**Driverless pallet stacker**

**Who and why**
- Warehouses and factories that move EUR pallets between floor and rack, and can't find drivers for the second shift.

**Work it must do**
- Carry 1,500 kg at a 600 mm load centre up to 4.5 m, falling to 1,000 kg at 6 m.
- Travel at 1.8 m/s and lift at 0.15 m/s, laden.
- Work 3 hours on a charge: 20 lifts an hour averaging 3 m, travelling half the time.
- Last 500,000 lifts at a typical load of 60% of the rating.
- Find its way without guide wires or floor marks.

**Space**
- Turn and stack in a 2.9 m aisle, including 200 mm of clearance.
- Pass under 3.2 m ceilings, and serve a 1.8 m shelf there.
- At most 1.2 m wide and 2,000 kg unladen.

**What it meets**
- EUR pallets to EN 13698-1, taken from the short side: 1200 x 800 x 144 mm, openings 100 mm high and 227.5 mm wide.
- Floor pallets stand 150 mm apart, and up to 40 mm off line.
- Existing charging stations: 48 V, 50 A, sprung two-pole collectors.
- Dry indoor floors with steps up to 5 mm and hollows up to 3 mm.

**Safety**
- Works among people, to ISO 3691-4.
- Must not tip on a 6% side slope with the rated load raised.

**Volume, cost and maker**
- 200 a year.
- Factory cost up to €45,000 each.
- We build industrial trucks from welded steel. Tooling for the whole product may cost €60,000, and we have no moulding machines.

**Design reasoning**

## What the brief asks of the structure

The worst lift is 1,500 kg, or 14.7 kN, 600 mm ahead of the fork heel. At 6 m, a load whose centre lies 0.6 m above the forks moves 0.06 x 6,600 = 396 mm sideways on a 6% slope. Sideways stability therefore matters as much as strength.

Below, x runs from the fork heel towards the drive end.

## Standing up in a narrow aisle

| Choice | Alternative | Why it loses |
|---|---|---|
| Legs under the forks, inside the pallet | Counterbalanced truck | With its axle under the mast and its weight midway along the 880 mm behind, it needs 1,500 x 745 / 440 = 2,540 kg just to balance |
| | Legs outside the pallet | A leg is 140 mm wide at its wheels and 152 mm over the ends of its bogie pin, but pallets stand only 150 mm apart |
| Three-stage mast with free lift | Two-stage mast | Its moving stage and carriage each travel 2.96 m; with 0.5 m of overlap and 0.13 m under the rails it stands 3.6 m high |
| One steered drive wheel | Two fixed wheels driven at different speeds | Load wheels can't swivel inside a pallet, and two parallel fixed axles only run straight |

The drive wheel steers 95° each way, so the truck can turn about the middle of its load wheels. The bumper then sweeps 1.80 m and the pallet's far corner 0.60 m. With 200 mm of clearance, the aisle is 2.6 m.

## Getting forks and legs into a 100 mm opening

The fork's top stands at 95 mm and the leg's at 82 mm. Each leg is a solid S355 bar, 100 x 60. A box with 10 mm walls would be 24% less stiff, and the legs' spring costs stability. The payload alone puts about 6.6 kN on each leg's wheels; 830 mm away, at the base plate, that bends the bar to 91 MPa. Two 85 mm wheels share each leg's load on a rocking bogie, under windows in the fork.

Each fork is an 8 mm channel, 185 x 68, with two ribs at the heel. Its moment of 7.36 kN x 0.6 m gives about 120 MPa there. Gussets back its webs, and a 25 mm bar between them backs its top, so that the pull spreads along the heel weld. The nose tapers to 100 mm and enters a pallet up to 55 mm off line.

## Not tipping at 6 m

The pallet fixes the legs' track at 390 mm. I estimate that on its wheels alone the truck misses the 6% slope. A stabiliser under each side scanner pod stands 510 mm out and 10 mm above the floor, so it lands at a lean of 2%.

Two castors flank the drive wheel on sprung arms. Each spring gives 1.06 kN, and the arm's 260:140 lever makes that 2 kN at the castor's swivel axis, so the drive wheel keeps its grip. Cylinders lock the arms when the forks are above 1 m.

## Lifting in two steps from one pump

- **Free lift:** a central 55 mm plunger with 985 mm of stroke raises the carriage 1,970 mm by 2:1 chains. The mast does not grow.
- **Main lift:** two 40 mm plungers with 1,970 mm of stroke raise the middle stage. Chains raise the inner stage twice as far.
- **Force:** with estimated masses of 230, 190 and 160 kg for middle stage, inner stage and carriage, the main rams need 230g + 2 x 1,850g = 38.5 kN, or 153 bar. They give 44 kN at 175 bar. The free ram needs only 137 bar, so it moves first without a sequence valve.
- **Rod buckling:** 2.29 m stands free. With pinned ends a rod buckles at about 50 kN, against 23.9 kN at the 190 bar relief setting.
- **Chains:** up to 9.1 kN each, against a strength of 49 kN.
- **Rails:** 120 x 50 channel with 15 mm walls. About the main chains, the load's moment of 14.7 kN x 0.84 m bends each rail of the middle stage to 73 MPa. With rollers 400 mm apart, each carries 15.5 kN, against a static rating of 75 kN.

A seated holding valve and a check valve hold the load. Each cylinder has a hose-burst valve.

## Driving and steering

| Axis | Needs | Has |
|---|---|---|
| Traction | 3,100 kg x g x 0.02 = 0.61 kN | 137 N m / 0.115 m = 1.19 kN rated, 3.8 kN peak |
| Steering at standstill | 0.7 x 14 kN x 19 mm = 186 N m | 230 N m rated |

A 2.5 kW motor drives the wheel through a bought 20:1 gearbox. The motor stands still above it, so its cables don't twist. A 400 W servo steers through 35:1 and a 20:123 gear pair. A four-point slewing bearing carries the wheel load.

## Making 200 a year without moulds

| Pieces | Material | Process and what it asks |
|---|---|---|
| Chassis, ties, carriage, forks | S355; lighter pieces S235 | Laser or flame cut, sawn, bent, welded; critical holes follow in jigs after welding |
| Mast rails | S355 | Sawn from rolled channel; roller tracks masked from paint |
| Drive plate | S355 | Laser cut; motor and bearing seats milled in one set-up, which fixes the gear centres |
| Barrels; glands and pistons; rods | S355; cast iron; hardened shaft steel | Honed tube; turned; ground and chromed |
| Steering gear; pinion | C45; 42CrMo4 | Hobbed |
| Manifold | Aluminium 6061-T6 | Milled from sawn bar, drilled from four sides |
| Hood, lid, fins, cowl, screen housing | ABS | Vacuum formed; the hood has 4° of draft |
| Body cover | ABS | Sheet cut and bent hot |
| Mast guard | Polycarbonate | Routed from 8 mm sheet |

Injection moulding loses on the tooling budget: the hood alone is 794 mm wide. Forming needs only simple tools, and screw posts are bonded in afterwards. Motors, gearbox, wheels, bearings, chains, valves, battery, controllers and sensors are bought.

## Cables that climb with the forks

The carriage cable and the free-lift hose run round pulleys beside the chains. The two lower pulleys rise up to 40 mm against springs if the inner stage hangs up. A switch on one main chain detects slack. Fixed looms are tied to welded bridges and bars.

The navigation scanner stands on top of the mast. Three low safety scanners, in both pods and the bumper, watch the floor, and a tilted fourth looks down ahead of the drive end.

Each outer rail of the mast carries an emergency stop button, since one on the left alone would leave the right flank without its own. The two are wired in series.

## Assembly and service

1. Weld and paint the frames, then fit bogies and side scanners.
2. Build the drive on its plate, slide it onto three ledges and screw it down.
3. Fit castors, bumper, electrical panel and power pack.
4. Nest the mast stages and slide the mast in. Dowels and bolts fix its foot; shims under its upper lugs take up welding tolerance.
5. Add sensor head, battery and covers.

Six screws, two of them in the charging contact, and two plugs, for that contact and the scanner, release the bumper and bare the drive wheel and castors. Four more, and magnets, hold the body cover. The battery rolls out sideways.

## Check against the brief

The model below still lacks two things named under this table, the stabilisers' wider stance and the software that counts lifts, and they hold up its release.

| Target | Verdict |
|---|---|
| 1,500 kg to 4.5 m, 1,000 kg at 6 m | Forks reach 6,005 mm and the rams have the force; structure to be load-tested |
| 1.8 m/s; 0.15 m/s | Travel met: 3,300 rpm / 20 x 0.723 m = 119 m/min, or 1.99 m/s. Lift estimated at 0.17 m/s: the rams then take 38.5 kN x 0.085 m/s = 3.3 kW of the pump motor's 4.5 kW, and the pump must turn at 2,140 rpm or more, to be confirmed under load |
| 3 h a charge | 11 Ah lifting + 30 travelling + 5 electronics = 46 Ah an hour; 80% of 200 Ah gives 3.5 h; to be tested |
| 500,000 lifts | Estimate for the fork's heel weld 710,000; to be tested |
| Guidance; ISO 3691-4 | To be tested |
| 2.9 m aisle | Met: 2.6 m |
| 3.2 m ceiling, 1.8 m shelf | Met: 2,805 mm high; forks reach 2,065 mm before the mast grows |
| 1.2 m wide; 2,000 kg | Width met, 1,046 mm; mass estimated at 1,600 kg, to be weighed |
| EUR pallet | Met: 5 mm above the fork, 12.5 mm at its tighter side |
| Pallets 150 mm apart, 40 mm off line | Gap met: only forks and legs pass the pallets' front, inside the pallet they lift. The nose enters at up to 55 mm off line; whether its taper then brings fork and pallet into line is to be tested |
| Charging stations | Rating met: 48 V, 50 A two-pole side contact; docking to be tested |
| Steps 5 mm, hollows 3 mm | Estimates: 7 mm under the stabilisers when laden, 6.6 kN left on the drive wheel; to be tested. From a standstill against a 5 mm step, the payload alone asks for a push of 0.53 x 6.6 kN = 3.5 kN at the leading load wheels, and the truck's weight adds to it, against a peak of 3.8 kN. Whether the tyres' give or a run-up gets it over has to be worked out; if not, the drive needs more torque |
| 6% side slope | Missed: estimated at 6.0 to 6.8% at 6 m, depending on mast sway, where the low end has to reach 6.6%; to be tested with wider stabilisers |
| €45,000; tooling €60,000 | Not costed, so both stay open until bought parts, welding and forming tools are priced, before release; formed covers, welded plate and bought drives serve both |

Trade-offs I accept, save where I name a change:
- At the lowest estimate the slope has no margin at 6 m, and the stabilisers rule out floors with sills. Their feet must move outwards, into the 77 mm a side that the 1.2 m width leaves, until the lowest estimate clears 6% by a tenth, at 6.6%, since masses and sway are guesses; how far has to be worked out, and pods over 1,100 mm wide would reach in front of neighbouring pallets.
- If every lift is 1,500 kg, the heel weld's estimate drops to 150,000 lifts. It also depends on careful hand grinding. The vehicle computer must therefore add up the lifts by weight, from the load pressure, and block the next one when a crack test of the weld falls due; sensor and wiring are there, the software isn't yet, and the fatigue test has to set that interval.
- Refilling 160 Ah at 50 A takes 3.2 h, so even one eight-hour shift needs top-ups or a second battery.

design.py (build123d, millimetres) builds the pieces and their assembly, and ends with product, the parts list, where each made piece names the folder of its shop programs. Part 1 of 6:

FILE: design.py
"""Compact driverless pallet stacker: 1500 kg, triplex mast with free lift to 6 m, one steered drive wheel."""
import itertools
import math
from contextlib import contextmanager
from functools import cache

from build123d import *


# x runs from the fork heel to the drive end. A corner is (u, v) or (u, v, radius).
YEARLY = 200
PAYLOAD, LOAD_CENTRE = 1500, 600  # up to 4.5 m, then falling to 1000 kg at 6 m
SIDES, HAND = (-1, 1), {-1: "right", 1: "left"}

# ---- Legs and load wheels
LEG_Y, LEG_W, LEG_H, LEG_Z, LEG_FRONT = 195, 100, 60, 22, -648
CHEEK_T, CHEEK_FRONT, CHEEK_REAR = 20, -880, -480
BOGIE_X, BOGIE_PITCH, LINK_T, LINK_GAP = -755, 115, 8, 82
LOAD_WHEEL_D, LOAD_WHEEL_W, AXLE_D = 85, 76, 20
LINK_R, ROCK_RANGE, ROCK_STOP, ROCK_STOP_L = 21, 8, 10, 30  # a bogie rocks so far before both links meet welded stops
ROLL_PIN_D, ROLL_PIN_L = 4, 40
PIN_D, PIN_HEAD_D, PIN_HEAD_T = 25, 34, 4
# The pallet fixes the legs' track and height, so they spring. Once the truck leans by 2% a stabiliser under a pod meets the floor;
# on it, it stands on a side slope of 7.7% with 1500 kg at 4.5 m, and of 6.0 to 6.8%, depending on mast sway, with 1000 kg at 6 m; the low end has to reach 6.6%, so the feet must still move outwards
STABILISER_T, STABILISER_Y, STABILISER_FOOT, STABILISER_GAP = 20, 510, 40, 10

# ---- Chassis
BODY_Y, SIDE_T, SILL_Z = 395, 8, 40
INNER_Y = BODY_Y - SIDE_T
BASE_FRONT, BASE_T = 75, 20
BASE_Z = LEG_Z + LEG_H
BASE_TOP = BASE_Z + BASE_T
FRONT_WALL_X, FRONT_WALL_T, REAR_WALL_X, REAR_WALL_T = 345, 5, 575, 8
BAY_X = REAR_WALL_X + REAR_WALL_T
DECK_TOP, DECK_T = 1240, 6
DECK_Z = DECK_TOP - DECK_T
CASTOR_ARCH = [(668, SILL_Z, 10), (668, 295, 30), (852, 295, 30), (852, SILL_Z, 10)]  # behind the bumper
SIDE_FRONT, SIDE_REAR = 95, 920
SIDE_OUTLINE = [(SIDE_FRONT, SILL_Z, 10), *CASTOR_ARCH, (SIDE_REAR, SILL_Z, 10), (SIDE_REAR, 370), (866, DECK_TOP), (332, DECK_TOP), (332, 1335, 4), (320, 1335, 4), (235, 1160, 20),
                (SIDE_FRONT, 1155, 8)]
WINDOW_X, WINDOW_TOP = (353, 572), 1020
VENT_X, VENT_Z, VENT_L, VENT_PITCH = 682, 885, 85, 24
BATTERY_X, BATTERY_L, BATTERY_W, BATTERY_H = 462, 210, 788, 784
RUNNER_W, RUNNER_H, RUNNER_Y, RUNNER_PITCH, RUNNER_AXLE, RUNNER_SCREWS = 40, 22, INNER_Y - 4, 130, 15, [(0, -280), (0, 280)]
BED_ROLLER_D, BED_PIN_D, BED_ROLLER_Y = 20, 8, range(-360, 361, 180)
BATTERY_Z = BASE_TOP + RUNNER_AXLE + BED_ROLLER_D / 2
CATCH_SCREWS = [(338, 990), (338, 1022)]
KEEPER_SCREWS = [(325, 160), (595, 160)]  # the keepers hold the battery in
SEAT_X, SEAT_W, SEAT_H, SEAT_TOP = (100, 215), 50, 25, 1115
BUMPER_T, BUMPER_TOP, LEDGE_T, BUMPER_BEND = 5, 330, 6, 40
BUMPER_LINE = [(622, 403), (690, 432), (965, 432), (1025, 265)]
BUMPER_INSIDE, BUMPER_GAP = BUMPER_LINE[1][1] - BUMPER_T, 3
# Four screws hold the bumper; it draws off with its scanner and bares drive wheel, castors and locks
BUMPER_SCREW_Y, BUMPER_LUG_T, BUMPER_LUG_H, BUMPER_KEYHOLE = 372, 8, 44, 26
BLOCK_L, BLOCK_W, BLOCK_H = 25, 30, 40
SCAN_SLOT, SCAN_SLOT_X = (132, 186), 912  # it runs round both corners, into the side scanners' view
SHELF_TOP, SHELF_T = 100, 6
BUMPER_SCREW_Z = (SHELF_TOP - SHELF_T - BUMPER_LUG_H / 2, BUMPER_TOP - LEDGE_T - BUMPER_LUG_H / 2)
POD_OUTLINE = [(5, BODY_Y), (290, BODY_Y), (150, 520, 65), (5, 520, 65)]
POD_SCANNER, POD_POSTS, POD_GLAND = (80, 455), [(18, 409), (150, 409)], (212, 128)
POD_TOP, POD_ROOF_T, GUARD_T, GUARD_TOP = 200, 8, 3, 128
REAR_SCANNER_X = 967
SCANNER_SCREWS = [(u, v) for u in (-30, 30) for v in (-30, 30)]
# Each castor rides on a sprung arm that presses it down with 2 kN, so the drive wheel keeps its grip. A cylinder locks the arm unless its valve
# has power, which it gets while the forks are under 1 m and keeps in a stop until the truck stands. The plunger follows the arm on a rubber buffer,
# so a locked arm still gives 4: over a hollow of 3 the drive wheel keeps 7.9 kN laden and 6.6 kN empty
LOCK_BUFFER_D, LOCK_BUFFER_H, LOCK_POCKET_D, LOCK_POCKET = 25, 17, 30, 15
CASTOR_X, CASTOR_Y, CASTOR_H, CASTOR_D, CASTOR_W, CASTOR_TRAIL, CASTOR_PLATE_T = 760, 312, 175, 125, 50, 35, 10
CASTOR_SCREWS = [(u, v) for u in (-70, 70) for v in (-52.5, 52.5)]
SWING_X, SWING_W, SWING_T, SWING_RANGE, SWING_HUB_D, SWING_HUB_L, SWING_LUG_T, SWING_LUG_H = 620, 140, 25, 4, 50, 100, 15, 50
SWING_Z, SWING_TOP, SWING_GAP = CASTOR_H + SWING_T / 2, CASTOR_H + SWING_T, SWING_HUB_L + 0.6
SWING_BUSH_D, SWING_BUSH_L = 28, 30
SPRING_X, SPRING_D, SPRING_WIRE, SPRING_COILS, SPRING_FREE, GUIDE_NECK = 880, 56, 8, 9, 176, 20
LOCK_SCREWS, LOCK_FLANGE_T = [(u, v) for u in (-34, 34) for v in (-34, 34)], 12
CHARGER_AT, CHARGER_SCREWS, CHARGER_WINDOW, CHARGER_SEAT = (790, 262), [(-60, 0), (60, 0)], (70, 40), 8  # on the bumper's left flank
EARTH_AT = (420, -320)
BRIDGE_T, BRIDGE_W, BRIDGE_H = 6, 48, 14  # weld-on tabs for cable ties

# ---- Drive and steering
DRIVE_X, WHEEL_D, WHEEL_W = 755, 230, 75
DRIVE_PLATE_Z, DRIVE_PLATE_T = 350, 20
DRIVE_TOP = DRIVE_PLATE_Z + DRIVE_PLATE_T
# The drive plate is milled flat and screwed to three ledges: two on the side plates, one on the bulkhead.
DRIVE_LEDGE, DRIVE_LEDGE_L, DRIVE_LEDGE_X, DRIVE_PLATE_GAP = 25, 200, 800, 3
LEDGE_SCREWS = [(u, 14) for u in (-85, -35, 35, 85)]  # along the ledge, and out from its wall
MODULE, GEAR_TEETH, PINION_TEETH, BACKLASH = 2.5, 123, 20, 0.15
GEAR_Z, GEAR_W, GEAR_BORE, PINION_W, PINION_BORE = 290, 20, 120, 24, 20
KEY_W, KEYWAY_TO = 6, 12.8  # DIN 6885 key 6 x 6
STEER_Y = -MODULE * (GEAR_TEETH + PINION_TEETH) / 2
STEER_RANGE = 95
MOTOR_PILOT, STEER_PILOT, SLEW_D, SLEW_PILOT, LEAD_IN, SLEW_LEAD = 110, 60, 272, 3, 1, 0.5
ZERO_SWITCH_R, ZERO_MARK_R, ZERO_MARK_H, ZERO_GAP = 145, 143.5, 6, 2  # the switch sees a screw's head when the wheel is straight
NIP_GUARD_R, NIP_GUARD_Z, NIP_GUARD_END, NIP_GUARD_SCREWS = 39, 274, 21, [(s * 29, -29) for s in SIDES]
HELICAL, BEVEL, LAYSHAFT_Y = (30, 140), (35, 150), 85  # pitch diameters: 20:1 in all
PACK_AT, PACK_FEET, BUFFER_H = (775, 275), [(u, v) for u in (-115, 132) for v in (-60, 60)], 15
TANK_H, PUMP_FLANGE = 295, 130
MANIFOLD_W, MANIFOLD_H, MANIFOLD_T, VALVE_V, GALLERY_V, GALLERY_Z, GALLERY_L = 120, 65, 55, 18, 48, 32, 95
MANIFOLD_SCREWS, PUMP_U, CHAMBER_U = [(-26, 35), (37, 35), (0, 9)], 21, 43
OUTLET_U = (-9, PUMP_U)
CAVITY_D, CAVITY_CHAMBER, CAVITY_LAND, CAVITY_DEPTH, CAVITY_MOUTH = 20, 22, 15, 31, 25  # two-way cartridge cavity M20 x 1.5 with a reamed 15 H8 land, after ISO 7789
CAVITY_LEAD, NOSE_RING_Z, SIDE_PORT_D = 0.5, -27, 7
PORT_D, PORT_PITCH, PORT_DEPTH, OILWAY_D = 16, 1.5, 13, 8  # ISO 9974 port M16 x 1.5
STUD_L, FACE_SEAL_D, FACE_SEAL_DEPTH = 12, 13, 1.5  # an O-ring 9 x 2 is squeezed by a quarter
CHECK_D, CHECK_BORE, CHECK_TOP, CHECK_SHOULDER, CHECK_THREAD, CHECK_SEAT, CHECK_NOSE = 14, 6.5, 22, 29, 31.5, 34, 1.2  # depths under the outlet's face; an O-ring 9 x 1.5 is squeezed by a fifth
FACE_PORTS = [(u, VALVE_V) for u in (-PUMP_U, PUMP_U, CHAMBER_U)]  # tank, pump, tank
HORN_AT, HORN_SCREWS = (870, -300), [(0, -44), (0, 44)]
FAN_SCREWS = [(u, v) for u in (-52.5, 52.5) for v in (-52.5, 52.5)]  # 120 mm fan

# ---- Mast
RAIL_X, RAIL_D, RAIL_W, RAIL_WALL = 145, 120, 50, 15
RAIL_FRONT, RAIL_REAR = RAIL_X - RAIL_D / 2, RAIL_X + RAIL_D / 2
OUTER_Y, STAGE_PITCH = 330, RAIL_W + 4
MIDDLE_Y, STAGE_Y, CARRIAGE_Y = (OUTER_Y - k * STAGE_PITCH for k in (1, 2, 3))
FOOT_T = 20
FOOT_TOP = BASE_TOP + FOOT_T
MAST_TOP, STAGE_Z, STAGE_TOP = 2595, 130, 2600
# The ties make each pair of rails a ladder: sideways the mast buckles at 2.9 times 1500 kg at 4.5 m, and at 4.9 times 1000 kg at 6 m.
TIE_T, TIE_Y, TIE_REAR, TIE_INSIDE, WAIST_TIE_TOP, BRACKET_TOP = 60, 370, 455, 387, 2110, 1780
WAIST_TIE_Z, STAGE_TIE_T, STAGE_TIE_REAR = WAIST_TIE_TOP - TIE_T, 40, 290
LOW_TIE_Z, MID_TIE_Z, LOW_TIE_REAR, MIDDLE_TIES = 235, 1240, 260, (600, 1350, 2100)
MAST_BOLTS, MAST_DOWEL, DOWEL_D, DOWEL_HOLE, DOWEL_L = [(125, 362), (185, 362)], (155, 362), 12, 12.2, 36  # drilled in jigs after both frames are welded
LUG_T, MAST_SHIM_T = 20, 5  # the mast stands on its foot; a shim of 1 to 9 under each lug, chosen at fitting, takes up the welding tolerance
LUG_HOLE, LUG_WASHER_T = 24, 6  # under thick washers, the lugs' screws have 4 of room each way
DOWN_STOP_X = (100, 160)
ROLLER_Z, ROLLER_D, ROLLER_BORE, ROLLER_W = (175, 575), 89.5, 35, 28  # 720 MPa on the tracks at the rated load
STUB_HOLE, STUB_SHOULDER, THRUST_PAD_T = 25, 3, 6.7
SHIM_T, PAD_MOUTH = 1, 16  # the shims are chosen at fitting, for 0.3 of play a side
RAIL_STOP_T, RAIL_STOP_SCREWS = 8, [(s * (RAIL_D - RAIL_WALL) / 2, RAIL_W / 2) for s in SIDES]
GUARD_SCREW_U, GUARD_SCREW_Z = (RAIL_D - RAIL_WALL) / 2, (355, 445)  # in each fixed rail's front flange; they take a side guard
STAGE_STROKE, FREE_STROKE = 1970, 985
LIFT = 330
MAIN_RAM, FREE_RAM = (262, 290), (180, 0)
# The free plunger has 95% of the area of both main ones, so one relief valve guards the whole lift.
MAIN_BORE, FREE_BORE, BARREL_WALL, ROD_GAP = 50, 65, 5, 10  # a rod is ROD_GAP thinner than its bore
MAIN_R, FREE_R = (bore / 2 + BARREL_WALL for bore in (MAIN_BORE, FREE_BORE))
U_BOLT_D, U_BOLT_HOLE, U_BOLT_OUT = 8, 9, 11  # U-bolts hold the barrels to open seats
CAP_H, CAP_PORT_Z, CAP_SPIGOT = 45, 20, 5
# A piston's neck meets the gland while its land is still in the honed tube, short of the head and its port
PISTON_H, PISTON_LAND, PISTON_PLAY, NECK_GAP, ROD_SOCKET = 52, 28, 0.15, 2, 22
ROD_LEAD, ROD_LEAD_ANGLE = 4, 30  # the seals' lead-in, ISO 5597
HEAD_H, HEAD_SOCKET, HEAD_WALL, HEAD_PORT_Z = 80, 20, 14.5, 32
BARREL_SKIM = 0.5  # the tube's end is ground true to its bore, and centres the head
GLAND_NOSE, GLAND_THREAD, GLAND_FLANGE, GLAND_PITCH = 16, 22, 12, 1.5
GLAND_RING_Z, GLAND_SEAL_Z, SEAL_H, WIPER_H, SPOT_D, SPOT_DEPTH = 8, 21, 7, 5, 26, 2.5
CHAIN_R, SHEAVE_D, SHEAVE_TREAD, SHEAVE_W, SHEAVE_GAP = 50, 110, 86, 28, 32  # leaf chain BL534
CHAIN_TRACK, CHEEK_GAP = 22.5, SHEAVE_GAP + 0.6  # the chain's pins are 20.9 long
SHEAVE_BORE, SHEAVE_BEARING_W = 62, 25.4  # bearing 3305
MAIN_SHEAVE, SHEAVE_CHEEK_T, CHAIN_LUG_TOP = (290, 192, 2490), 10, WAIST_TIE_TOP - 10
FREE_SHEAVE_Y, CROSSHEAD_PIN_Z, CROSSHEAD_SOCKET, CROSSHEAD_GAP = 75, 57, 39, 5
CHAIN_KEEPER_T, CHAIN_KEEPER_W, CHAIN_KEEPER_R = 4, 64, 61  # 3.5 over the chains, which need 12 to climb a flange
CHAIN_D, CHAIN_SWITCH_Z, CHAIN_SWITCH_W, CHAIN_SWITCH_SCREWS, SWITCH_POST_T = 14, 2240, 30, [(85, -10), (85, 10)], 6
BEAM_W, BEAM_T, BEAM_L, BEAM_SCREW_Y = 40, 30, 422, 110
# The carriage's cable (right) and the free lift's hose (left) are reeved under pulleys on the middle stage; the cable also over one on the crosshead
HOSE_D, MAST_CABLE_D = 13, 6
PULLEY_D, PULLEY_TREAD, PULLEY_W, PULLEY_FLANGE, PULLEY_GAP, PULLEY_Z, PULLEY_POST_T = 160, 132, 25, 3, 26, 253, 6
# Both lower pulleys rise in slots against springs if the inner stage is held up; the chain switch ends the lowering within 20
PULLEY_FLOAT, SLIDER_D, SLIDER_L, SLIDER_PLAY, EYE_SEAT, EYE_OUT, TENSION_PITCH = 40, 14, 21, 0.4, 12, 18, 68
# Each loop hangs askew: its fixed leg behind the middle stage's ties, its moving end before them.
LOOP_X, LOOP_Z, LOOP_T, LOOP_END_X, LOOP_END_Y = 318, 2310, 6, 283, {-1: -27, 1: 0}
LOOP_R = {s: (PULLEY_TREAD + d + 1) / 2 for s, d in zip(SIDES, (MAST_CABLE_D, HOSE_D))}
LOOP_Y = {s: round(LOOP_END_Y[s] + s * math.sqrt(4 * LOOP_R[s] ** 2 - (LOOP_X - LOOP_END_X) ** 2), 1) for s in SIDES}
FREE_PULLEY_Y, TAB_W, TAB_H, TAB_T, TAB_CLAMP, TAB_LAP = -120, 32, 80, 6, 62, 15
CLAMP_W, CLAMP_H, CLAMP_AXIS, CLAMP_SEAT, CLAMP_SCREWS = 32, 28, 17, 20, [(-10.5, 0), (10.5, 0)]
LOOP_FEET = [(410, 0), (438, 0)]
CABLE_RAIL_X, CABLE_RAIL_W, CABLE_RAIL_T, CABLE_RAIL_Z = 315, 25, 6, (1190, 2590)
RAIL_TAB_H = 40
STAY_AT = (256, -64)
# An emergency stop stands out from each fixed rail, in sight from its flank and from the forks
MAST_STOP, STOP_BOX_W, STOP_BOX_H, STOP_PLATE_T, STOP_BOX_SCREWS = (125, 1450), 68, 53, 8, [(-27, -27), (27, 27)]

# ---- Carriage: the forks enter a EUR pallet, EN 13698-1
FORK_L, FORK_W, FORK_H, FORK_T, FORK_BEND, FORK_TOP = 1150, 185, 68, 8, 12, 95
FORK_NOSE, NOSE_LIP, TIP_W, TIP_H = 210, 20, 100, 44  # the nose tapers from the full width: it finds a pallet that stands 55 aside
WHEEL_WINDOW = (74, 86)  # over each load wheel, for the bogie's swing
RIB_L, RIB_T, RIB_H = 470, 10, 45
BACK_Y, BACK_T, BACK_TOP, EDGE_W, EDGE_T = 305, 20, 780, 40, 15
BACKREST_SCREWS = [(EDGE_W / 2, 250), (EDGE_W / 2, 390)]  # they take a load backrest
GUSSET_W, GUSSET_T, ROLLER_PLATE_T, ANCHOR_BAR_Z, ANCHOR_BAR_T = 50, 15, 20, 280, 20  # a gusset behind each fork web takes its moment
HEEL_BAR_T = 25  # a bar between each pair of gussets backs the fork's top, and spreads its pull along the heel weld
TIP_SENSOR_X, TIP_SCREWS = -1110, [(0, -12), (0, 12)]
CABLE_TUBE_D, CABLE_TUBE_WALL, CABLE_TUBE_X = 8, 1, (-925, -130)  # it keeps the tip sensor's lead in the fork's corner, clear of leg and wheels
PALLET_SENSOR_Z, SMALL_SCREWS = 70, [(-22, 0), (22, 0)]  # it looks at the pallet's middle block
JUNCTION_AT, JUNCTION_SCREWS = (0, 380), [(-68, 0), (68, 0)]
ENCODER_AT, ENCODER_SCREWS = (125, 102), [(-38, 0), (38, 0)]
MAST_SWITCH_AT, MAST_SWITCH_GAP = (318, 0), 6  # it sees the middle stage's foot tie when the mast is down

# ---- Covers
TRIM_T, COVER_T, COVER_Z, COVER_LEAN = 3, 4, 335, 3.5
COVER_Y = BODY_Y + TRIM_T + COVER_T
COVER_PLAN = [(200, COVER_Y), (948, COVER_Y, 45), (985, 270, 150), (996, 0, 2000)]  # round the drive end
COVER_EDGE = [(330, 1348, 6), (355, 1252, 10), (555, 1172), (772, 1100, 45), (890, COVER_Z), (1100, COVER_Z), (1100, DECK_TOP - 1), (850, DECK_TOP - 1), (760, 1262), (535, 1315)]
TRIM_OUTLINE = [(440, 1236), (440, 1222), (552, 1177), (572, 1108, 8), (695, 1062, 25), (838, COVER_Z), (912, COVER_Z), (857, 1236)]
COVER_MAGNETS, MAGNET_D = [(520, 1214), (820, 1205), (835, 930), (895, 420)], 15  # they hold the wings to the side plates
COVER_LUG_L, COVER_LUG_H, COVER_LUG_T, COVER_LUG_Y = 55, 24, 15, 170  # four screws in the drive end carry the cover
COVER_LUG_Z = (DRIVE_TOP + COVER_LUG_H / 2, DECK_Z - COVER_LUG_H / 2)
HOOD_WALL, HOOD_TOP, HOOD_FLOOR, HOOD_DRAFT = 3, 1365, 1290, 4
HOOD_PLAN = [(343, 397, 40), (900, 397, 45), (944, 268, 145), (952, 0, 2500)]
HOOD_SHOULDER = [(440, 1200), (440, 1318), (305, HOOD_TOP, 60)]
RECESS_REAR, RECESS_Y = 540, 240
FLUTE_X, FLUTE_DEPTH, FLUTE_SLOPE = 560, 5, 55  # each shoulder steps down behind its fin
LID_PLAN, LID_Z, LID_WALL, LID_CROWN = [(613, 226, 90), (908, 226, 65)], 1350, 3.1, 10
HINGE_X, HINGE_PITCH, HINGE_Y, HINGE_RISE, LID_OPEN = 772, 110, 232, 5, 95  # the lid opens to the left, clear of screen and stop buttons
HINGE_SCREWS = ([(-23, -11), (-23, 11)], [(27, -11), (27, 11)])
WELL_SCREWS = [(u, v) for u in (700, 825) for v in (-135, 135)]
PENDANT_GLAND, KEY_AT = (690, 0), (490, 120)
PENDANT_AT, CORD_D, COIL_U, COIL_R, COIL_PITCH, COIL_TURNS = (815, 5), 7, -76, 15, 7.5, 32  # 3 m of coiled cord
MAST_GUARD_X, MAST_GUARD_T, MAST_GUARD_Y, MAST_GUARD_FEET = 356, 8, 264, [(402, s * 158) for s in SIDES]  # a clear pane between controls and mast
ANGLE_T, ANGLE_W, ANGLE_SCREW = 5, 36, 30
STRIP_W, STRIP_L, STRIP_T, LID_NOTCH_D = 22, 150, 6, 25
ARM_D, ARM_WALL, ARM_BEND, ARM_FOOT_T = 40, 2, 80, 6
ARM_LINE = [(400, HOOD_FLOOR + ARM_FOOT_T), (400, 1530), (531, 1530)]
ARM_SCREWS = [(u, v) for u in (-28, 28) for v in (-42, 42)]
SCREEN_Z, SCREEN_W, SCREEN_H, SCREEN_D, SCREEN_BACK_T = 1545, 290, 180, 46, 4
SCREEN_SCREWS = [(u, v) for u in (-129, 129) for v in (-74, 74)]
DISPLAY_U, DISPLAY_W, DISPLAY_H = 30, 176, 116
DISPLAY_SCREWS = [(u, v) for u in (-70, 70) for v in (-68, 68)]
SCREEN_STOP, SCREEN_RESET, BUTTON_HOLE = (-102, 32), (-102, -35), 22.3  # IEC 60947 button holes
FIN_OUTLINE = [(337, 1347), (535, 1347), (472, 1590, 30), (420, 1612, 30), (326, 1425, 15)]
FIN_Y, LENS_Y, LENS_T, CAP_Y = 272, 360, 10, 390
SHELL_T, SHELL_R, SKIRT, RIM_GAP = 3, 6, 10, 0.1  # a formed shell's wall and outside radius, how far its tool runs on past the rim, and the seam there
FIN_SCREWS, FIN_FOOT_Y, FIN_FEET, FIN_GLAND = [(375, 1400), (474, 1400), (442, 1520)], 335, [(415, 0), (455, 0)], (435, 0)
FIN_PLATE_L, FIN_PLATE_W, FIN_PLATE_T, FIN_GLAND_D = 140, 34, 5, 16  # clamps fin and hood to a bracket on the deck
FIN_FACET, FIN_PATCH, FIN_NOTCH = 46, (18, 88, 17, 36), (431, 441, 1597, 1620)  # the cap's bevelled front, the amber window in it, the break in the rim at the peak
LED_BOARD_AT, LED_BOARD, LED_SCREWS = (432, 1450), (64, 56), [(0, 8), (0, -21)]

# ---- Sensor head and lamps
POST_X, POST_D, POST_W, POST_Z, HEAD_Z, HEAD_PLATE_T, TUBE_WALL = 485, 40, 80, 2350, 2655, 5, 3
HEAD_TOP = HEAD_Z + HEAD_PLATE_T
HEAD_FOOT_T, HEAD_FOOT_SCREWS = 8, [(u, v) for u in (405, 438) for v in (-55, 55)]
HEAD_FOOT_REAR, POST_CHEEK_T, POST_CHEEK_Z, POST_SCREW_Z = POST_X + 35, 8, 2385, (2420, 2510)  # the screws take the arms of further sensors
BOOM_W, BOOM_H, BOOM_END = 60, 40, 826
NAV_X, NAV_D, NAV_TOP, NAV_SCREWS = 665, 106, 2805, [(u, v) for u in (-15, 15) for v in (-43, 43)]
COWL_PLAN, COWL_TOP, COWL_COLLAR = [(525, 150, 25), (720, 160, 120), (805, 108, 60), (845, 100, 25)], 2720, 8
COWL_SCREWS = [(u, s * v) for u, v in ((590, 64), (712, 68)) for s in SIDES]
COWL_NOTCH, COWL_NOTCH_H = (518, 541, -48, 48), 34  # the cables' way
CURTAIN_LINE, CURTAIN_T, CURTAIN_W = [(690, 2615), (690, 2525), (758, 2440)], 5, 100
LAMP_L, LAMP_H, LAMP_D, LAMP_SCREWS = 175, 45, 36, [(-50, 0), (50, 0)]
LAMP_TILT, LAMP_PIVOT, YOKE_BASE, YOKE_T = 78, 34, 8, 3  # tilted so far down, a lamp draws its line 0.5 m out
LAMP_PLATE_T, LAMP_AT, FLANK_AT, REAR_LAMP_Z = 4, (242, 2522), (252, 2315), 2510
LAMP_PLATE = [(135, 2593, 5), (135, 2480), (160, 2345), (215, 2260, 10), (290, 2260, 10), (335, 2440), (335, 2593, 5)]
LAMP_PLATE_SCREWS = [(x, MAST_TOP - TIE_T / 2) for x in (225, 250)]
TAG_X, TAG_Z, TAG_ARM_T = 615, 2410, 8

# ---- Electrical panel, as (y, z)
PANEL_T, PANEL_Y, PANEL_Z = 8, 310, (715, 1215)
PANEL_X = BAY_X + PANEL_T
PANEL_SCREWS = [(u, v) for u in (-210, 0, 210) for v in (728, 1202)]
PLUS_Z, MINUS_Z, POST_H, BAR_T, BAR_W = 905, 860, 65, 3, 20
FUSE_Z, LINK_Y = 1043, 195  # the fuses lie over the pump motor, where a straight tool reaches them
LOOM_Z, LOOM_BAR_H, LOOM_BAR_T, LOOM_BAR_W, LOOM_BAR_Y = 1000, 120, 5, 20, 268
LOOM_SCREWS = [(s * 296, LOOM_Z) for s in SIDES]
# unit: where it stands, its width and height
UNITS = {"Steering controller": ([(-252, 835)], 100, 180), "Motor controller": ([(-118, 835), (42, 835)], 150, 180), "Main contactor": ([(175, 917)], 80, 66),
         "Negative post": ([(175, 850)], 80, 56), "Main fuse": ([(230, FUSE_Z)], 120, 56), "Vehicle computer": ([(-215, 1125)], 170, 120),
         "Safety controller": ([(-25, 1125)], 190, 120), "Converter": ([(268, 1145)], 76, 130)}
PLUS_POSTS, MINUS_POSTS, LINK_POSTS = [-282, -148, 12, 155], [-222, -88, 72, 155], [PLUS_Z, FUSE_Z]
BOARD_AT, BOARD, BOARD_T, BOARD_HOLE, SPACER_H = (150, 1125), (130, 100), 1.6, 3.2, 12
BOARD_SCREWS = [(u, v) for u in (-60, 0, 60) for v in (-45, 45)]

X, Y, Z = Vector(1, 0, 0), Vector(0, 1, 0), Vector(0, 0, 1)
CUT, KEEP = Mode.SUBTRACT, Mode.INTERSECT
PITCH = {3: 0.5, 4: 0.7, 5: 0.8, 6: 1, 8: 1.25, 10: 1.5, 12: 1.75, 16: 2}
TAP_DRILL = {3: 2.5, 4: 3.3, 5: 4.2, 6: 5, 8: 6.8, 10: 8.5, 12: 10.2, 16: 14}
S355, S235, ALLOY = "structural steel S355", "mild steel S235", "alloy steel 42CrMo4"
GREY, BLACK, ZINC, CHARCOAL = "#3b373b paint", "#1b1b1d paint", "zinc steel", "#2c2d30 plastic"


# ======== Sketching and features

def ring(radius, count, start=0):
    """Points evenly spaced on a circle."""
    return [(radius * math.cos(a), radius * math.sin(a)) for a in (math.radians(start + 360 * k / count) for k in range(count))]


WHEEL_BOLTS, GEAR_BOLTS, SLEW_BOLTS = ring(42, 5, 90), ring(85, 8, 22.5), ring(122, 8, 22.5)
MOTOR_BOLTS, STEER_BOLTS, BRAKE_BOLTS = ring(100, 4, 45), ring(55, 4, 45), ring(56, 3)


def shifted(points, du, dv):
    return [(p[0] + du, p[1] + dv, *p[2:]) for p in points]


def both(half):
    """An outline symmetric about v = 0, from its half at v > 0; anticlockwise if that half runs toward +u."""
    return [(p[0], -p[1], *p[2:]) for p in half if p[1]] + half[::-1]


def rect(u0, u1, v0, v1, r=0):
    return [(u, v, r) if r else (u, v) for u, v in ((u0, v0), (u1, v0), (u1, v1), (u0, v1))]


def centred(w, h, r=0):
    return rect(-w / 2, w / 2, -h / 2, h / 2, r)


def turning(a, b, c):
    """1 where the line a-b-c turns left, -1 where it turns right."""
    return 1 if (b[0] - a[0]) * (c[1] - b[1]) > (b[1] - a[1]) * (c[0] - b[0]) else -1


def inset(corners, d, closed=True):
    """The parallel line d to the left: inside an anticlockwise outline."""
    out, n = [], len(corners)
    for k, b in enumerate(corners):
        a, c = corners[k - 1], corners[(k + 1) % n]
        legs = [(a, b)] * (closed or k > 0) + [(b, c)] * (closed or k < n - 1)
        normals = [Vector(p[1] - q[1], q[0] - p[0]).normalized() for p, q in legs]
        move = (normals[0] + normals[-1]) * (d / (1 + normals[0].dot(normals[-1])))
        out.append((b[0] + move.X, b[1] + move.Y, *(max(r - d * turning(a, b, c), 1) for r in b[2:])))
    return out


def folded(line, t, radius):
    """The section of sheet that lies left of a line and is bent to that inside radius, unless a corner gives the line's own."""
    bends = [b if len(b) > 2 else (*b, radius + t * (turning(a, b, c) > 0)) for a, b, c in zip(line, line[1:], line[2:])]
    face = [line[0], *bends, line[-1]]
    return face + inset(face, t, closed=False)[::-1]


def profile(corners, plane=Plane.XY):
    """A sketch through these corners, each rounded to its radius."""
    area = sum(a[0] * b[1] - b[0] * a[1] for a, b in zip(corners, corners[1:] + corners[:1]))
    with BuildSketch(plane) as sketch:
        Polygon(*[c[:2] for c in (corners if area > 0 else corners[::-1])], align=None)
        for c in corners:
            if len(c) > 2:
                fillet(sketch.vertices().sort_by_distance((*c[:2], 0))[0], c[2])
    return sketch.sketch


def prism(corners, start, end, plane=Plane.XY, mode=Mode.ADD, taper=0):
    extrude(profile(corners, plane.offset(start)), end - start, taper=taper, mode=mode)


def rods(d, points, start, end, plane=Plane.XY, mode=Mode.ADD):
    with BuildSketch(plane.offset(start)) as sketch:
        with Locations(*points):
            Circle(d / 2)
    extrude(sketch.sketch, end - start, mode=mode)


def rod(d, start, end, at=(0, 0), plane=Plane.XY, mode=Mode.ADD):
    rods(d, [at], start, end, plane, mode)


def holes(d, points, start=-100, end=100, plane=Plane.XY):
    rods(d, points, start, end, plane, CUT)


def cones(d0, d1, points, start, end, plane=Plane.XY, mode=Mode.ADD):
    """Bosses and cored holes with draft: d0 at start, d1 at end."""
    for at in points:
        axial = Plane(plane.from_local_coords(at), x_dir=plane.x_dir, z_dir=-plane.y_dir)
        revolve(profile([(0, start), (d0 / 2, start), (d1 / 2, end), (0, end)], axial), Axis(axial.origin, plane.z_dir), mode=mode)


def pilot(d, start, end, at=(0, 0)):
    """A spigot with a lead-in at its end."""
    back = end - math.copysign(LEAD_IN, end - start)
    rod(d, start, back, at)
    cones(d, d - 2 * LEAD_IN, [at], back, end)


def lead_in(d, at, face, way, size=LEAD_IN):
    """Chamfers the mouth of a bore that runs that way from that face."""
    cones(d + 2 * size, d, [at], face, face + way * size, mode=CUT)


def blind_threads(d, points, face, way):
    holes(d, points, face, face + way * 2 * d)
    holes(TAP_DRILL[d], points, face, face + way * (2 * d + 5))


def window(corners):
    prism(corners, -100, 100, mode=CUT)


def turned(half, mode=Mode.ADD):
    """Revolves a half section (radius, z) about Z."""
    revolve(profile(half, Plane.XZ), Axis.Z, mode=mode)


def sleeve(bore, d, start, end):
    turned(rect(bore / 2, d / 2, start, end))


def hexagon(flats, start, end, at=(0, 0), plane=Plane.XY, mode=Mode.ADD):
    prism(shifted(ring(flats / math.sqrt(3), 6), *at), start, end, plane, mode)


def box_tube(w, h, wall, length):
    prism(centred(w, h, 2 * wall), 0, length)
    prism(centred(w - 2 * wall, h - 2 * wall, wall), 0, length, mode=CUT)


def level(edges, z):
    """Those edges that lie flat at that height."""
    return [e for e in edges if all(abs((e @ t).Z - z) < 0.01 for t in (0, 0.3, 0.7))]


def involute_teeth(teeth):
    """The sketch of a 20 degree spur gear, a tooth on +X."""
    pitch_r, angle = MODULE * teeth / 2, math.radians(20)
    base, tip, root = pitch_r * math.cos(angle), pitch_r + MODULE, pitch_r - 1.25 * MODULE

    def half_tooth(r):
        rolled = math.acos(min(base / r, 1))
        return (math.pi * MODULE / 2 - BACKLASH) / (2 * pitch_r) + math.tan(angle) - angle - math.tan(rolled) + rolled

    def flank(k, side, r):
        a = 2 * math.pi * k / teeth + side * half_tooth(r)
        return r * math.cos(a), r * math.sin(a)

    low, edges = max(base, root), []
    for k in range(teeth):
        for side in SIDES:
            edges.append(Edge.make_three_point_arc(*(flank(k, side, r) for r in (low, (low + tip) / 2, tip))))
            if low > root:
                edges.append(Edge.make_line(flank(k, side, root), flank(k, side, low)))
        edges += [Edge.make_line(flank(k, -1, tip), flank(k, 1, tip)), Edge.make_line(flank(k, 1, root), flank(k + 1, -1, root))]
    return Face(Wire.combine(edges)[0])


# ======== The list of pieces

PIECES, MAKERS, SOCKETS = {}, {}, {}


def listed(name, entry):
    def register(function):
        PIECES[name], MAKERS[name] = entry, cache(function)
        return MAKERS[name]
    return register


def made(name, material, finish, **more):
    return listed(name, {"folder": name.lower().replace(" ", "_"), "material": material, "finish": finish, **more})


def bought(name, sold_as, finish, grams, material="steel", sockets=None, **more):
    SOCKETS[name] = sockets or {}
    return listed(name, {"bought": sold_as, "finish": finish, "material": material, "grams": grams, **more})


def thread(d, start, end, male=False, pitch=None):
    return {"male": male, "d": d, "pitch": pitch or PITCH[d], "from": list(start), "to": list(end)}


def tapped(d, points, start, end):
    return [thread(d, (*p, start), (*p, end)) for p in points]


def add_sockets(name):
    """The round sockets and terminal studs of a bought unit."""
    for kind, at, out, *axis in SOCKETS[name].values():
        if kind.startswith("ring"):
            on = Plane(origin=at, z_dir=axis[0])
            rod(18, -12, 0, plane=on)
            rod(8, 0, 12, plane=on)
        elif kind.startswith("M"):
            size, on = int(kind.split()[0][1:]), Plane(origin=at, z_dir=out)
            rod(size + 4, -11, 0, plane=on)
            rod(size, -8, 0, plane=on, mode=CUT)
            rod(0.7 * size, -8, 0, plane=on)  # contact insert


# ======== Chassis: one weldment, painted after welding

@made("Leg bar", S355, GREY)
def make_leg_bar():
    with BuildPart() as p:
        prism(centred(LEG_W, LEG_H), 0, BAY_X - LEG_FRONT)
    return p.part


@made("Leg cheek", S355, GREY)
def make_leg_cheek():
    with BuildPart() as p:
        prism([(CHEEK_FRONT, LEG_Z, 20), (CHEEK_REAR, LEG_Z, 10), (CHEEK_REAR, BASE_Z - 3, 10), (CHEEK_FRONT, BASE_Z - 3, 20)], 0, CHEEK_T)
        holes(PIN_D, [(BOGIE_X, LEG_Z + LEG_H / 2)])
    return p.part


NOSE_T, NOSE_H = 15, 20


@made("Leg nose", S355, GREY)
def make_leg_nose():
    with BuildPart() as p:
        prism(centred(NOSE_T, NOSE_H), 0, LEG_W)
    return p.part


@made("Rock stop", S355, GREY)
def make_rock_stop():
    with BuildPart() as p:
        prism(centred(ROCK_STOP, ROCK_STOP), 0, ROCK_STOP_L)
    return p.part


@made("Stabiliser", S355, GREY)
def make_stabiliser():
    """Runs out from the leg under base plate and pod; 20 kN on its foot bend it to 140 MPa."""
    leg, heel, top = LEG_Y + LEG_W / 2, STABILISER_Y - STABILISER_FOOT, SHELF_TOP - SHELF_T
    with BuildPart() as p:
        prism([(leg, LEG_Z), (heel - 15, LEG_Z, 10), (heel, STABILISER_GAP, 5), (STABILISER_Y, STABILISER_GAP, 3), (STABILISER_Y, top), (BODY_Y, top), (BODY_Y, BASE_Z, 3), (leg, BASE_Z)], 0, STABILISER_T)
    return p.part


BASE_GLAND, NOSE_GLAND, CABLE_WAY_Y = (130, -38), (915, -130), 135
DECK_GLANDS = both([(FIN_GLAND[0], FIN_FOOT_Y - 20)]) + [(ARM_LINE[0][0], 0), PENDANT_GLAND, KEY_AT]


@made("Base plate", S355, GREY)
def make_base_plate():
    with BuildPart() as p:
        prism(rect(BASE_FRONT, BAY_X, -INNER_Y, INNER_Y), 0, BASE_T)
        window(rect(BATTERY_X - 35, BATTERY_X + 35, -110, 110, 30))
        holes(44, both([MAIN_RAM]))
        holes(50, [BASE_GLAND])
        holes(16, both(MAST_BOLTS))
        holes(DOWEL_D, both([MAST_DOWEL]))
        holes(8, [EARTH_AT])
        holes(6, [at for s in SIDES for at in shifted(RUNNER_SCREWS, BATTERY_X + s * RUNNER_PITCH / 2, 0)])
        holes(5, shifted(ENCODER_SCREWS, *ENCODER_AT) + shifted([at[::-1] for at in SMALL_SCREWS], *MAST_SWITCH_AT))
    return p.part


@made("Side plate", S355, GREY)
def make_side_plate():
    with BuildPart() as p:
        prism(SIDE_OUTLINE, 0, SIDE_T)
        window(rect(*WINDOW_X, BATTERY_Z - 2, WINDOW_TOP, 6))
        with BuildSketch():
            with Locations((VENT_X, VENT_Z)), GridLocations(0, VENT_PITCH, 1, 4):
                SlotOverall(VENT_L, 9)
        extrude(amount=SIDE_T, mode=CUT)
        holes(26, [POD_GLAND])
        holes(8, CATCH_SCREWS + KEEPER_SCREWS)
        holes(4, shifted(FAN_SCREWS, VENT_X, VENT_Z))
    return p.part


@made("Front bulkhead", S355, GREY)
def make_front_bulkhead():
    with BuildPart() as p:
        prism(rect(-INNER_Y, INNER_Y, BASE_TOP, DECK_Z), 0, FRONT_WALL_T)
        for s in SIDES:
            window(rect(s * 240, s * 378, 960, 1200, 20))  # way for looms and hoses
    return p.part


@made("Rear bulkhead", S355, GREY)
def make_rear_bulkhead():
    with BuildPart() as p:
        prism(rect(-INNER_Y, INNER_Y, BASE_TOP, DECK_Z), 0, REAR_WALL_T)
        for s in SIDES:
            window(rect(s * (PANEL_Y + 2), s * 378, 920, 1180, 20))  # way for looms and hoses
        holes(6, PANEL_SCREWS)
    return p.part


LEDGE_PLANES = [Plane((DRIVE_LEDGE_X, s * INNER_Y, DRIVE_PLATE_Z), x_dir=-s * X) for s in SIDES] + [Plane((BAY_X, 0, DRIVE_PLATE_Z), x_dir=-Y)]
DRIVE_PLATE_SCREWS = [tuple(plane.from_local_coords(at) - X * DRIVE_X)[:2] for plane in LEDGE_PLANES for at in LEDGE_SCREWS]


@made("Drive ledge", S355, GREY)
def make_drive_ledge():
    with BuildPart() as p:
        prism(centred(DRIVE_LEDGE, DRIVE_LEDGE), -DRIVE_LEDGE_L / 2, DRIVE_LEDGE_L / 2)
        holes(10, [(v - DRIVE_LEDGE / 2, u) for u, v in LEDGE_SCREWS], plane=Plane.XZ)
    return p.part


@made("Drive plate", S355, GREY)
def make_drive_plate():
    edge = INNER_Y - DRIVE_PLATE_GAP
    with BuildPart() as p:
        prism(shifted(both([(BAY_X + DRIVE_PLATE_GAP, edge), (915, edge), (950, 270, 30)]), -DRIVE_X, 0), 0, DRIVE_PLATE_T)
        for s in SIDES:
            window(shifted(centred(36, 70, 17), BAY_X - DRIVE_X + 38, s * CABLE_WAY_Y))  # cable ways
            window(shifted(centred(100, 76, 15), BAY_X - DRIVE_X, s * INNER_Y))
        holes(26, shifted([NOSE_GLAND], -DRIVE_X, 0))
        holes(MOTOR_PILOT, [(0, 0)])
        holes(SLEW_D, [(0, 0)], 0, SLEW_PILOT)  # centres the slewing bearing under the motor
        holes(STEER_PILOT, [(0, STEER_Y)])
        lead_in(SLEW_D, (0, 0), 0, 1, SLEW_LEAD)
        lead_in(MOTOR_PILOT, (0, 0), DRIVE_PLATE_T, -1)
        lead_in(STEER_PILOT, (0, STEER_Y), DRIVE_PLATE_T, -1)
        holes(13.5, SLEW_BOLTS)
        holes(11, DRIVE_PLATE_SCREWS)
        holes(6, shifted(NIP_GUARD_SCREWS, 0, STEER_Y))
        holes(12, [(ZERO_SWITCH_R, 0)])
        holes(10, MOTOR_BOLTS)
        holes(8, shifted(STEER_BOLTS, 0, STEER_Y) + shifted(PACK_FEET, PACK_AT[0] - DRIVE_X, PACK_AT[1]))
        holes(8, [at for s in SIDES for at in shifted(LOCK_SCREWS, CASTOR_X - DRIVE_X, s * CASTOR_Y)])
        holes(5, shifted(HORN_SCREWS, HORN_AT[0] - DRIVE_X, HORN_AT[1]))
    return p.part


@made("Pinion guard", S235, GREY)
def make_pinion_guard():
    """Keeps fingers out of the steering gears' nip; its ends stand 5 off the teeth."""
    r = NIP_GUARD_R
    with BuildPart() as p:
        prism(folded([(-r, NIP_GUARD_END), (-r, -r), (r, -r), (r, NIP_GUARD_END)], GUARD_T, 4), 0, DRIVE_PLATE_Z - NIP_GUARD_Z)
    return p.part


@made("Guard floor", S235, GREY)
def make_guard_floor():
    with BuildPart() as p:
        prism(rect(-NIP_GUARD_R - 2, NIP_GUARD_R + 2, -NIP_GUARD_R - 2, NIP_GUARD_END - 3, 6), 0, GUARD_T)
        holes(6.6, NIP_GUARD_SCREWS)
    return p.part


LUG_END = Plane((0, 0, 0), x_dir=Z, z_dir=X.rotate(Axis.Z, COVER_LEAN))


@made("Cover lug", S235, GREY)
def make_cover_lug():
    h = COVER_LUG_H / 2
    lean = h * math.tan(math.radians(COVER_LEAN))
    with BuildPart() as p:
        prism([(-COVER_LUG_L, -h), (lean, -h), (-lean, h), (-COVER_LUG_L, h)], -COVER_LUG_T / 2, COVER_LUG_T / 2)
        holes(6, [(0, 0)], -15, 0, LUG_END)
        holes(5, [(0, 0)], -19, 0, LUG_END)
    return p.part


@made("Deck", S355, GREY)
def make_deck():
    with BuildPart() as p:
        prism(both([(FRONT_WALL_X, INNER_Y), (865, INNER_Y), (900, 270, 30)]), 0, DECK_T)
        holes(50, DECK_GLANDS)
    return p.part


@made("Mast seat", S355, GREY)
def make_mast_seat():
    with BuildPart() as p:
        prism(rect(*SEAT_X, INNER_Y - SEAT_W, INNER_Y), 0, SEAT_H)
        holes(16, MAST_BOLTS)
    return p.part


@made("Battery runner", S235, GREY)
def make_battery_runner():
    with BuildPart() as p:
        prism(rect(-RUNNER_W / 2, RUNNER_W / 2, 0, RUNNER_H), -RUNNER_Y, RUNNER_Y)
        prism(rect(TUBE_WALL - RUNNER_W / 2, RUNNER_W / 2 - TUBE_WALL, TUBE_WALL, RUNNER_H), -RUNNER_Y, RUNNER_Y, mode=CUT)
        holes(BED_PIN_D, [(RUNNER_AXLE, y) for y in BED_ROLLER_Y], plane=Plane.YZ)
        holes(6.6, RUNNER_SCREWS, plane=Plane.XZ)
    return p.part


@bought("Battery roller", "steel roller 20 x 33.5 with needle bearings, for an 8 pin", "steel", 65)
def make_battery_roller():
    w = RUNNER_W / 2 - TUBE_WALL - 0.25
    with BuildPart() as p:
        sleeve(BED_PIN_D + 0.04, BED_ROLLER_D, -w, w)
    return p.part


def dowel(d, length):
    with BuildPart() as p:
        rod(d, 0, length)
        chamfer(p.edges().filter_by(GeomType.CIRCLE), d / 10)
    return p.part

@listed("Roller pin", {"bought": f"ISO2338 {BED_PIN_D}x{RUNNER_W}"})
def make_roller_pin():
    return dowel(BED_PIN_D, RUNNER_W)


@made("Swing lug", S355, GREY)
def make_swing_lug():
    with BuildPart() as p:
        prism(both([(BAY_X - SWING_X, SWING_LUG_H / 2), (SWING_LUG_H / 2, SWING_LUG_H / 2, 20)]), 0, SWING_LUG_T)
        holes(PIN_D, [(0, 0)])
        holes(ROLL_PIN_D, [(0, SWING_LUG_T / 2)], plane=Plane.XZ)
    return p.part


SWING_ANGLE = math.radians(SWING_RANGE)
SWING_STOP = round(SWING_T / 2 / math.cos(SWING_ANGLE) + (SPRING_X + PIN_HEAD_D / 2 - SWING_X) * math.tan(SWING_ANGLE), 1)  # over and under the arm's middle


@made("Spring guide", S355, GREY)
def make_spring_guide():
    """The castor's arm swings between its shoulder and the washer on its end."""
    top, r, neck = DRIVE_PLATE_Z - SWING_Z, PIN_HEAD_D / 2, GUIDE_NECK / 2
    with BuildPart() as p:
        turned([(0, -top), (r, -top), (r, -SWING_STOP), (neck, -SWING_STOP), (neck, SWING_STOP - 1), (neck - 1, SWING_STOP), (0, SWING_STOP)])
        blind_threads(8, [(0, 0)], SWING_STOP, -1)
    return p.part


def bumper_keyholes(z):
    """Through the bumper's slanted faces, in line with its screws."""
    for s in SIDES:
        a, b = (Vector(x, s * y, z) for x, y in BUMPER_LINE[2:])
        face = Plane(a + (b - a) * ((s * BUMPER_SCREW_Y - a.Y) / (b.Y - a.Y)), x_dir=Z, z_dir=(b - a).cross(Z))
        holes(BUMPER_KEYHOLE, [(0, 0)], -2 * BUMPER_T, 2 * BUMPER_T, face)


@made("Bumper", S235, BLACK)
def make_bumper():
    with BuildPart() as p:
        prism(folded(both(BUMPER_LINE), BUMPER_T, BUMPER_BEND), SILL_Z, BUMPER_TOP - LEDGE_T)
        prism(rect(SCAN_SLOT_X, 1100, 0, SCAN_SLOT[1], 10), -500, 500, Plane.XZ, CUT)
        prism(shifted(centred(*CHARGER_WINDOW, 8), *CHARGER_AT), -500, 0, Plane.XZ, CUT)  # the lead's plug passes it
        holes(6, shifted(CHARGER_SCREWS, *CHARGER_AT), -500, 0, Plane.XZ)
        bumper_keyholes(BUMPER_SCREW_Z[1])
    return p.part


@made("Bumper band", S235, BLACK)
def make_bumper_band():
    """Under the scanner's slot; it is butt-welded into the flanks and ground flush."""
    with BuildPart() as p:
        prism(folded(both([(SCAN_SLOT_X, BUMPER_LINE[1][1]), *BUMPER_LINE[2:]]), BUMPER_T, BUMPER_BEND), SILL_Z, SCAN_SLOT[0])
        bumper_keyholes(BUMPER_SCREW_Z[0])
    return p.part


@made("Bumper ledge", S235, BLACK)
def make_bumper_ledge():
    edge = BODY_Y + BUMPER_GAP
    outside = [(BUMPER_LINE[0][0] - 9, edge), *((*c, BUMPER_BEND + BUMPER_T) for c in BUMPER_LINE[1:])]
    inside = [(SIDE_REAR + 2, edge), (965, 260, 30)]
    with BuildPart() as p:
        prism(both(outside) + both(inside)[::-1], 0, LEDGE_T)
    return p.part


@made("Scanner shelf", S235, BLACK)
def make_scanner_shelf():
    """It runs from flank to flank, and so stiffens the band under the slot."""
    corners = [(*c, BUMPER_BEND) for c in inset(both(BUMPER_LINE), BUMPER_T, closed=False)[2:-2]]
    front = [(SIDE_REAR + 2, BUMPER_INSIDE), (SIDE_REAR + 2, 100), (REAR_SCANNER_X - 52, 70, 10)]
    with BuildPart() as p:
        prism(shifted(corners + both(front)[::-1], -REAR_SCANNER_X, 0), 0, SHELF_T)
        holes(5.5, SCANNER_SCREWS)
    return p.part


@made("Bumper lug", S235, BLACK)
def make_bumper_lug():
    tip, h = INNER_Y - BLOCK_W, BUMPER_LUG_H / 2
    with BuildPart() as p:
        prism(both([(tip, h, 8), (BUMPER_INSIDE, h)]), 0, BUMPER_LUG_T)
        holes(11, [(BUMPER_SCREW_Y, 0)])
    return p.part


@made("Bumper block", S355, GREY)
def make_bumper_block():
    with BuildPart() as p:
        prism(centred(BLOCK_W, BLOCK_H), 0, BLOCK_L)
        holes(10, [(0, 0)])
    return p.part


@made("Pod floor", S235, BLACK)
def make_pod_floor():
    with BuildPart() as p:
        prism(POD_OUTLINE, 0, SHELF_T)
        holes(5.5, shifted(SCANNER_SCREWS, *POD_SCANNER))
    return p.part


@made("Pod guard", S235, BLACK)
def make_pod_guard():
    front, tail, shoulder, nose = POD_OUTLINE
    with BuildPart() as p:
        prism(folded([front, nose, shoulder, tail], GUARD_T, 0), 0, GUARD_TOP - SILL_Z)
    return p.part


@made("Pod roof", S235, GREY)
def make_pod_roof():
    with BuildPart() as p:
        prism([(2, BODY_Y + 1, 5), (230, BODY_Y + 1, 5), (150, 523, 68), (2, 523, 68)], 0, POD_ROOF_T)
        holes(6.6, POD_POSTS)
    return p.part


def tapped_post(d, height):
    turned([(0, 0), (d / 2, 0), (d / 2, height - 0.5), (d / 2 - 0.5, height), (0, height)])
    holes(6, [(0, 0)], height - 15, height)
    holes(5, [(0, 0)], height - 19, height)


@made("Pod post", S235, BLACK)
def make_pod_post():
    with BuildPart() as p:
        tapped_post(16, POD_TOP - POD_ROOF_T - SHELF_TOP)
    return p.part


@made("Hood post", S235, GREY)
def make_hood_post():
    with BuildPart() as p:
        tapped_post(18, HOOD_FLOOR - HOOD_WALL - DECK_TOP)
    return p.part


@made("Tie bridge", S235, GREY)
def make_tie_bridge():
    with BuildPart() as p:
        prism([(-BRIDGE_W / 2, 0), (BRIDGE_W / 2, 0), (BRIDGE_W / 2, BRIDGE_H, 8), (-BRIDGE_W / 2, BRIDGE_H, 8)], 0, BRIDGE_T)
        window(centred(16, 16, 3))
    return p.part


CATCH_T = 8


@made("Battery catch", S355, GREY)
def make_battery_catch():
    with BuildPart() as p:
        prism([(324, 880, 5), (375, 880, 5), (375, 905, 5), (352, 925), (352, 1036, 5), (324, 1036, 5)], 0, CATCH_T)
        holes(9, CATCH_SCREWS)
    return p.part


@made("Battery keeper", S355, GREY)
def make_battery_keeper():
    (front, z), (rear, _) = KEEPER_SCREWS
    with BuildPart() as p:
        prism(rect(front - 14, rear + 14, z - 22, z + 22, 8), 0, CATCH_T)
        holes(9, KEEPER_SCREWS)
    return p.part


# ======== Bogies and castors

BOGIE_RISE = LEG_Z + LEG_H / 2 - LOAD_WHEEL_D / 2


@made("Bogie link", S355, BLACK)
def make_bogie_link():
    with BuildPart() as p:
        with BuildSketch():
            SlotCenterToCenter(BOGIE_PITCH, 2 * LINK_R)
        extrude(amount=LINK_T)
        prism([(-42, LINK_R), (42, LINK_R), (0, 38, 50)], 0, LINK_T)
        holes(AXLE_D, [(s * BOGIE_PITCH / 2, 0) for s in SIDES])
        holes(PIN_D, [(0, BOGIE_RISE)])
        holes(ROLL_PIN_D, [(s * BOGIE_PITCH / 2, LINK_T / 2) for s in SIDES], plane=Plane.XZ)
    return p.part


@made("Wheel axle", ALLOY, "steel")
def make_wheel_axle():
    r, length = (AXLE_D - 0.02) / 2, LINK_GAP + 2 * LINK_T + 1
    with BuildPart() as p:
        turned([(0, 0), (r - 1, 0), (r, 1), (r, length - 1), (r - 1, length), (0, length)])
        holes(ROLL_PIN_D, [(0, (length + s * (LINK_GAP + LINK_T)) / 2) for s in SIDES], plane=Plane.XZ)
    return p.part


@bought("Roll pin", "slotted roll pin 4 x 40 to ISO 8752", "blackened steel", 2.5)
def make_roll_pin():
    with BuildPart() as p:
        sleeve(2.4, ROLL_PIN_D + 0.04, 0, ROLL_PIN_L)  # drawn nearly closed: free, it is 4.5 across
    return p.part


@made("Axle spacer", "free-cutting steel 11SMnPb30", ZINC)
def make_axle_spacer():
    with BuildPart() as p:
        sleeve(AXLE_D + 0.2, 27, 0, (LINK_GAP - LOAD_WHEEL_W - 0.5) / 2)  # 0.5 of end float
    return p.part


def headed_pin(grip, play):
    """A pin under a flat head; an end washer and an M8 screw hold it."""
    r, head = (PIN_D - play) / 2, PIN_HEAD_D / 2
    turned([(0, -PIN_HEAD_T), (head - 0.5, -PIN_HEAD_T), (head, 0.5 - PIN_HEAD_T), (head, 0), (r, 0), (r, grip - 1), (r - 1, grip), (0, grip)])
    holes(8, [(0, 0)], grip - 16, grip)
    holes(6.8, [(0, 0)], grip - 21, grip)


BOGIE_GRIP, SHEAVE_GRIP, CROSS_GRIP = LEG_W + 2 * CHEEK_T, CHEEK_GAP + 2 * SHEAVE_CHEEK_T, FREE_SHEAVE_Y - FREE_PULLEY_Y + (SHEAVE_GAP + PULLEY_GAP) / 2


@made("Bogie pin", ALLOY, "steel")
def make_bogie_pin():
    with BuildPart() as p:
        headed_pin(BOGIE_GRIP, 0.08)
    return p.part


@made("End washer", S235, ZINC)
def make_end_washer():
    with BuildPart() as p:
        rod(PIN_HEAD_D, 0, PIN_HEAD_T)
        holes(9, [(0, 0)])
    return p.part


@bought("Load wheel", "polyurethane load wheel 85 x 76 on a steel core", "#ddd8c4 plastic", 1150, "polyurethane")
def make_load_wheel():
    r, w = LOAD_WHEEL_D / 2, LOAD_WHEEL_W / 2
    with BuildPart() as p:
        turned(both([(20, w - 14), (23.49, w - 14), (23.49, w), (r, w, 4)]))
    return p.part


@listed("Wheel bearing inner", {"bought": "BEARING 6204"})
def make_wheel_bearing_inner():
    with BuildPart() as p:
        sleeve(AXLE_D, 28.6, 0, 14)
    return p.part


@listed("Wheel bearing outer", {"bought": "BEARING 6204"})
def make_wheel_bearing_outer():
    with BuildPart() as p:
        turned([(14.4, 0.3), (19.5, 0.3), (19.5, 0), (23.5, 0), (23.5, 14), (19.5, 14), (19.5, 13.7), (14.4, 13.7)])
    return p.part


@made("Swing arm", S355, BLACK)
def make_swing_arm():
    with BuildPart() as p:
        prism(both([(SWING_X + SWING_HUB_D / 2, SWING_HUB_L / 2 - 6), (CASTOR_X - 88, SWING_W / 2, 15), (CASTOR_X + 90, SWING_W / 2, 15), (SPRING_X + 34, 28, 15)]), 0, SWING_T)
        holes(12, shifted(CASTOR_SCREWS, CASTOR_X, 0))
        holes(GUIDE_NECK + 5, [(SPRING_X, 0)])
        holes(LOCK_POCKET_D, [(CASTOR_X, 0)], SWING_T - LOCK_POCKET, SWING_T)  # the locked plunger lands on its rim
        holes(6, [(CASTOR_X, 0)])
    return p.part


@made("Swing hub", S355, BLACK)
def make_swing_hub():
    bore, w = (SWING_BUSH_D - 0.04) / 2, SWING_HUB_L / 2
    with BuildPart() as p:
        turned(both([(bore, w - 1), (bore + 1, w), (SWING_HUB_D / 2, w)]))
    return p.part


@bought("Swing bush", "PTFE-lined steel bush 25 x 28 x 30, ISO 3547", "bronze", 27)
def make_swing_bush():
    with BuildPart() as p:
        sleeve(PIN_D + 0.04, SWING_BUSH_D, 0, SWING_BUSH_L)
    return p.part


@made("Swing pin", ALLOY, "steel")
def make_swing_pin():
    r, length = (PIN_D - 0.02) / 2, SWING_GAP + 2 * SWING_LUG_T
    with BuildPart() as p:
        turned([(0, 0), (r - 1, 0), (r, 1), (r, length - 1), (r - 1, length), (0, length)])
        holes(ROLL_PIN_D, [(0, SWING_LUG_T / 2)], plane=Plane.XZ)
    return p.part


@made("Castor spring", "spring steel", BLACK)
def make_castor_spring():
    with BuildPart() as p:
        sleeve(SPRING_D - 2 * SPRING_WIRE, SPRING_D, 0, DRIVE_PLATE_Z - SWING_TOP)
    return p.part


LOCK = "axle-lock cylinder 40 x 30, 25 kN, with its own sprung reservoir and a 24 V 8 W seat valve that is shut without power"
LOCK_H, LOCK_PLUNGER_L = 125, 95


@bought("Lock cylinder", LOCK, "black paint", 2700, sockets={"coil": ("lead", (-95, 0, 60), -X)})
def make_lock_cylinder():
    with BuildPart() as p:
        prism(centred(88, 88, 10), 0, LOCK_FLANGE_T)
        rod(60, 0, LOCK_H)
        prism(rect(-55, 0, -22, 22, 4), LOCK_FLANGE_T, 95)  # valve block and reservoir
        rod(36, -95, -55, (0, 60), Plane.YZ)
        rod(40.06, LOCK_FLANGE_T + 28, LOCK_H, mode=CUT)
        holes(9, LOCK_SCREWS)
    return p.part
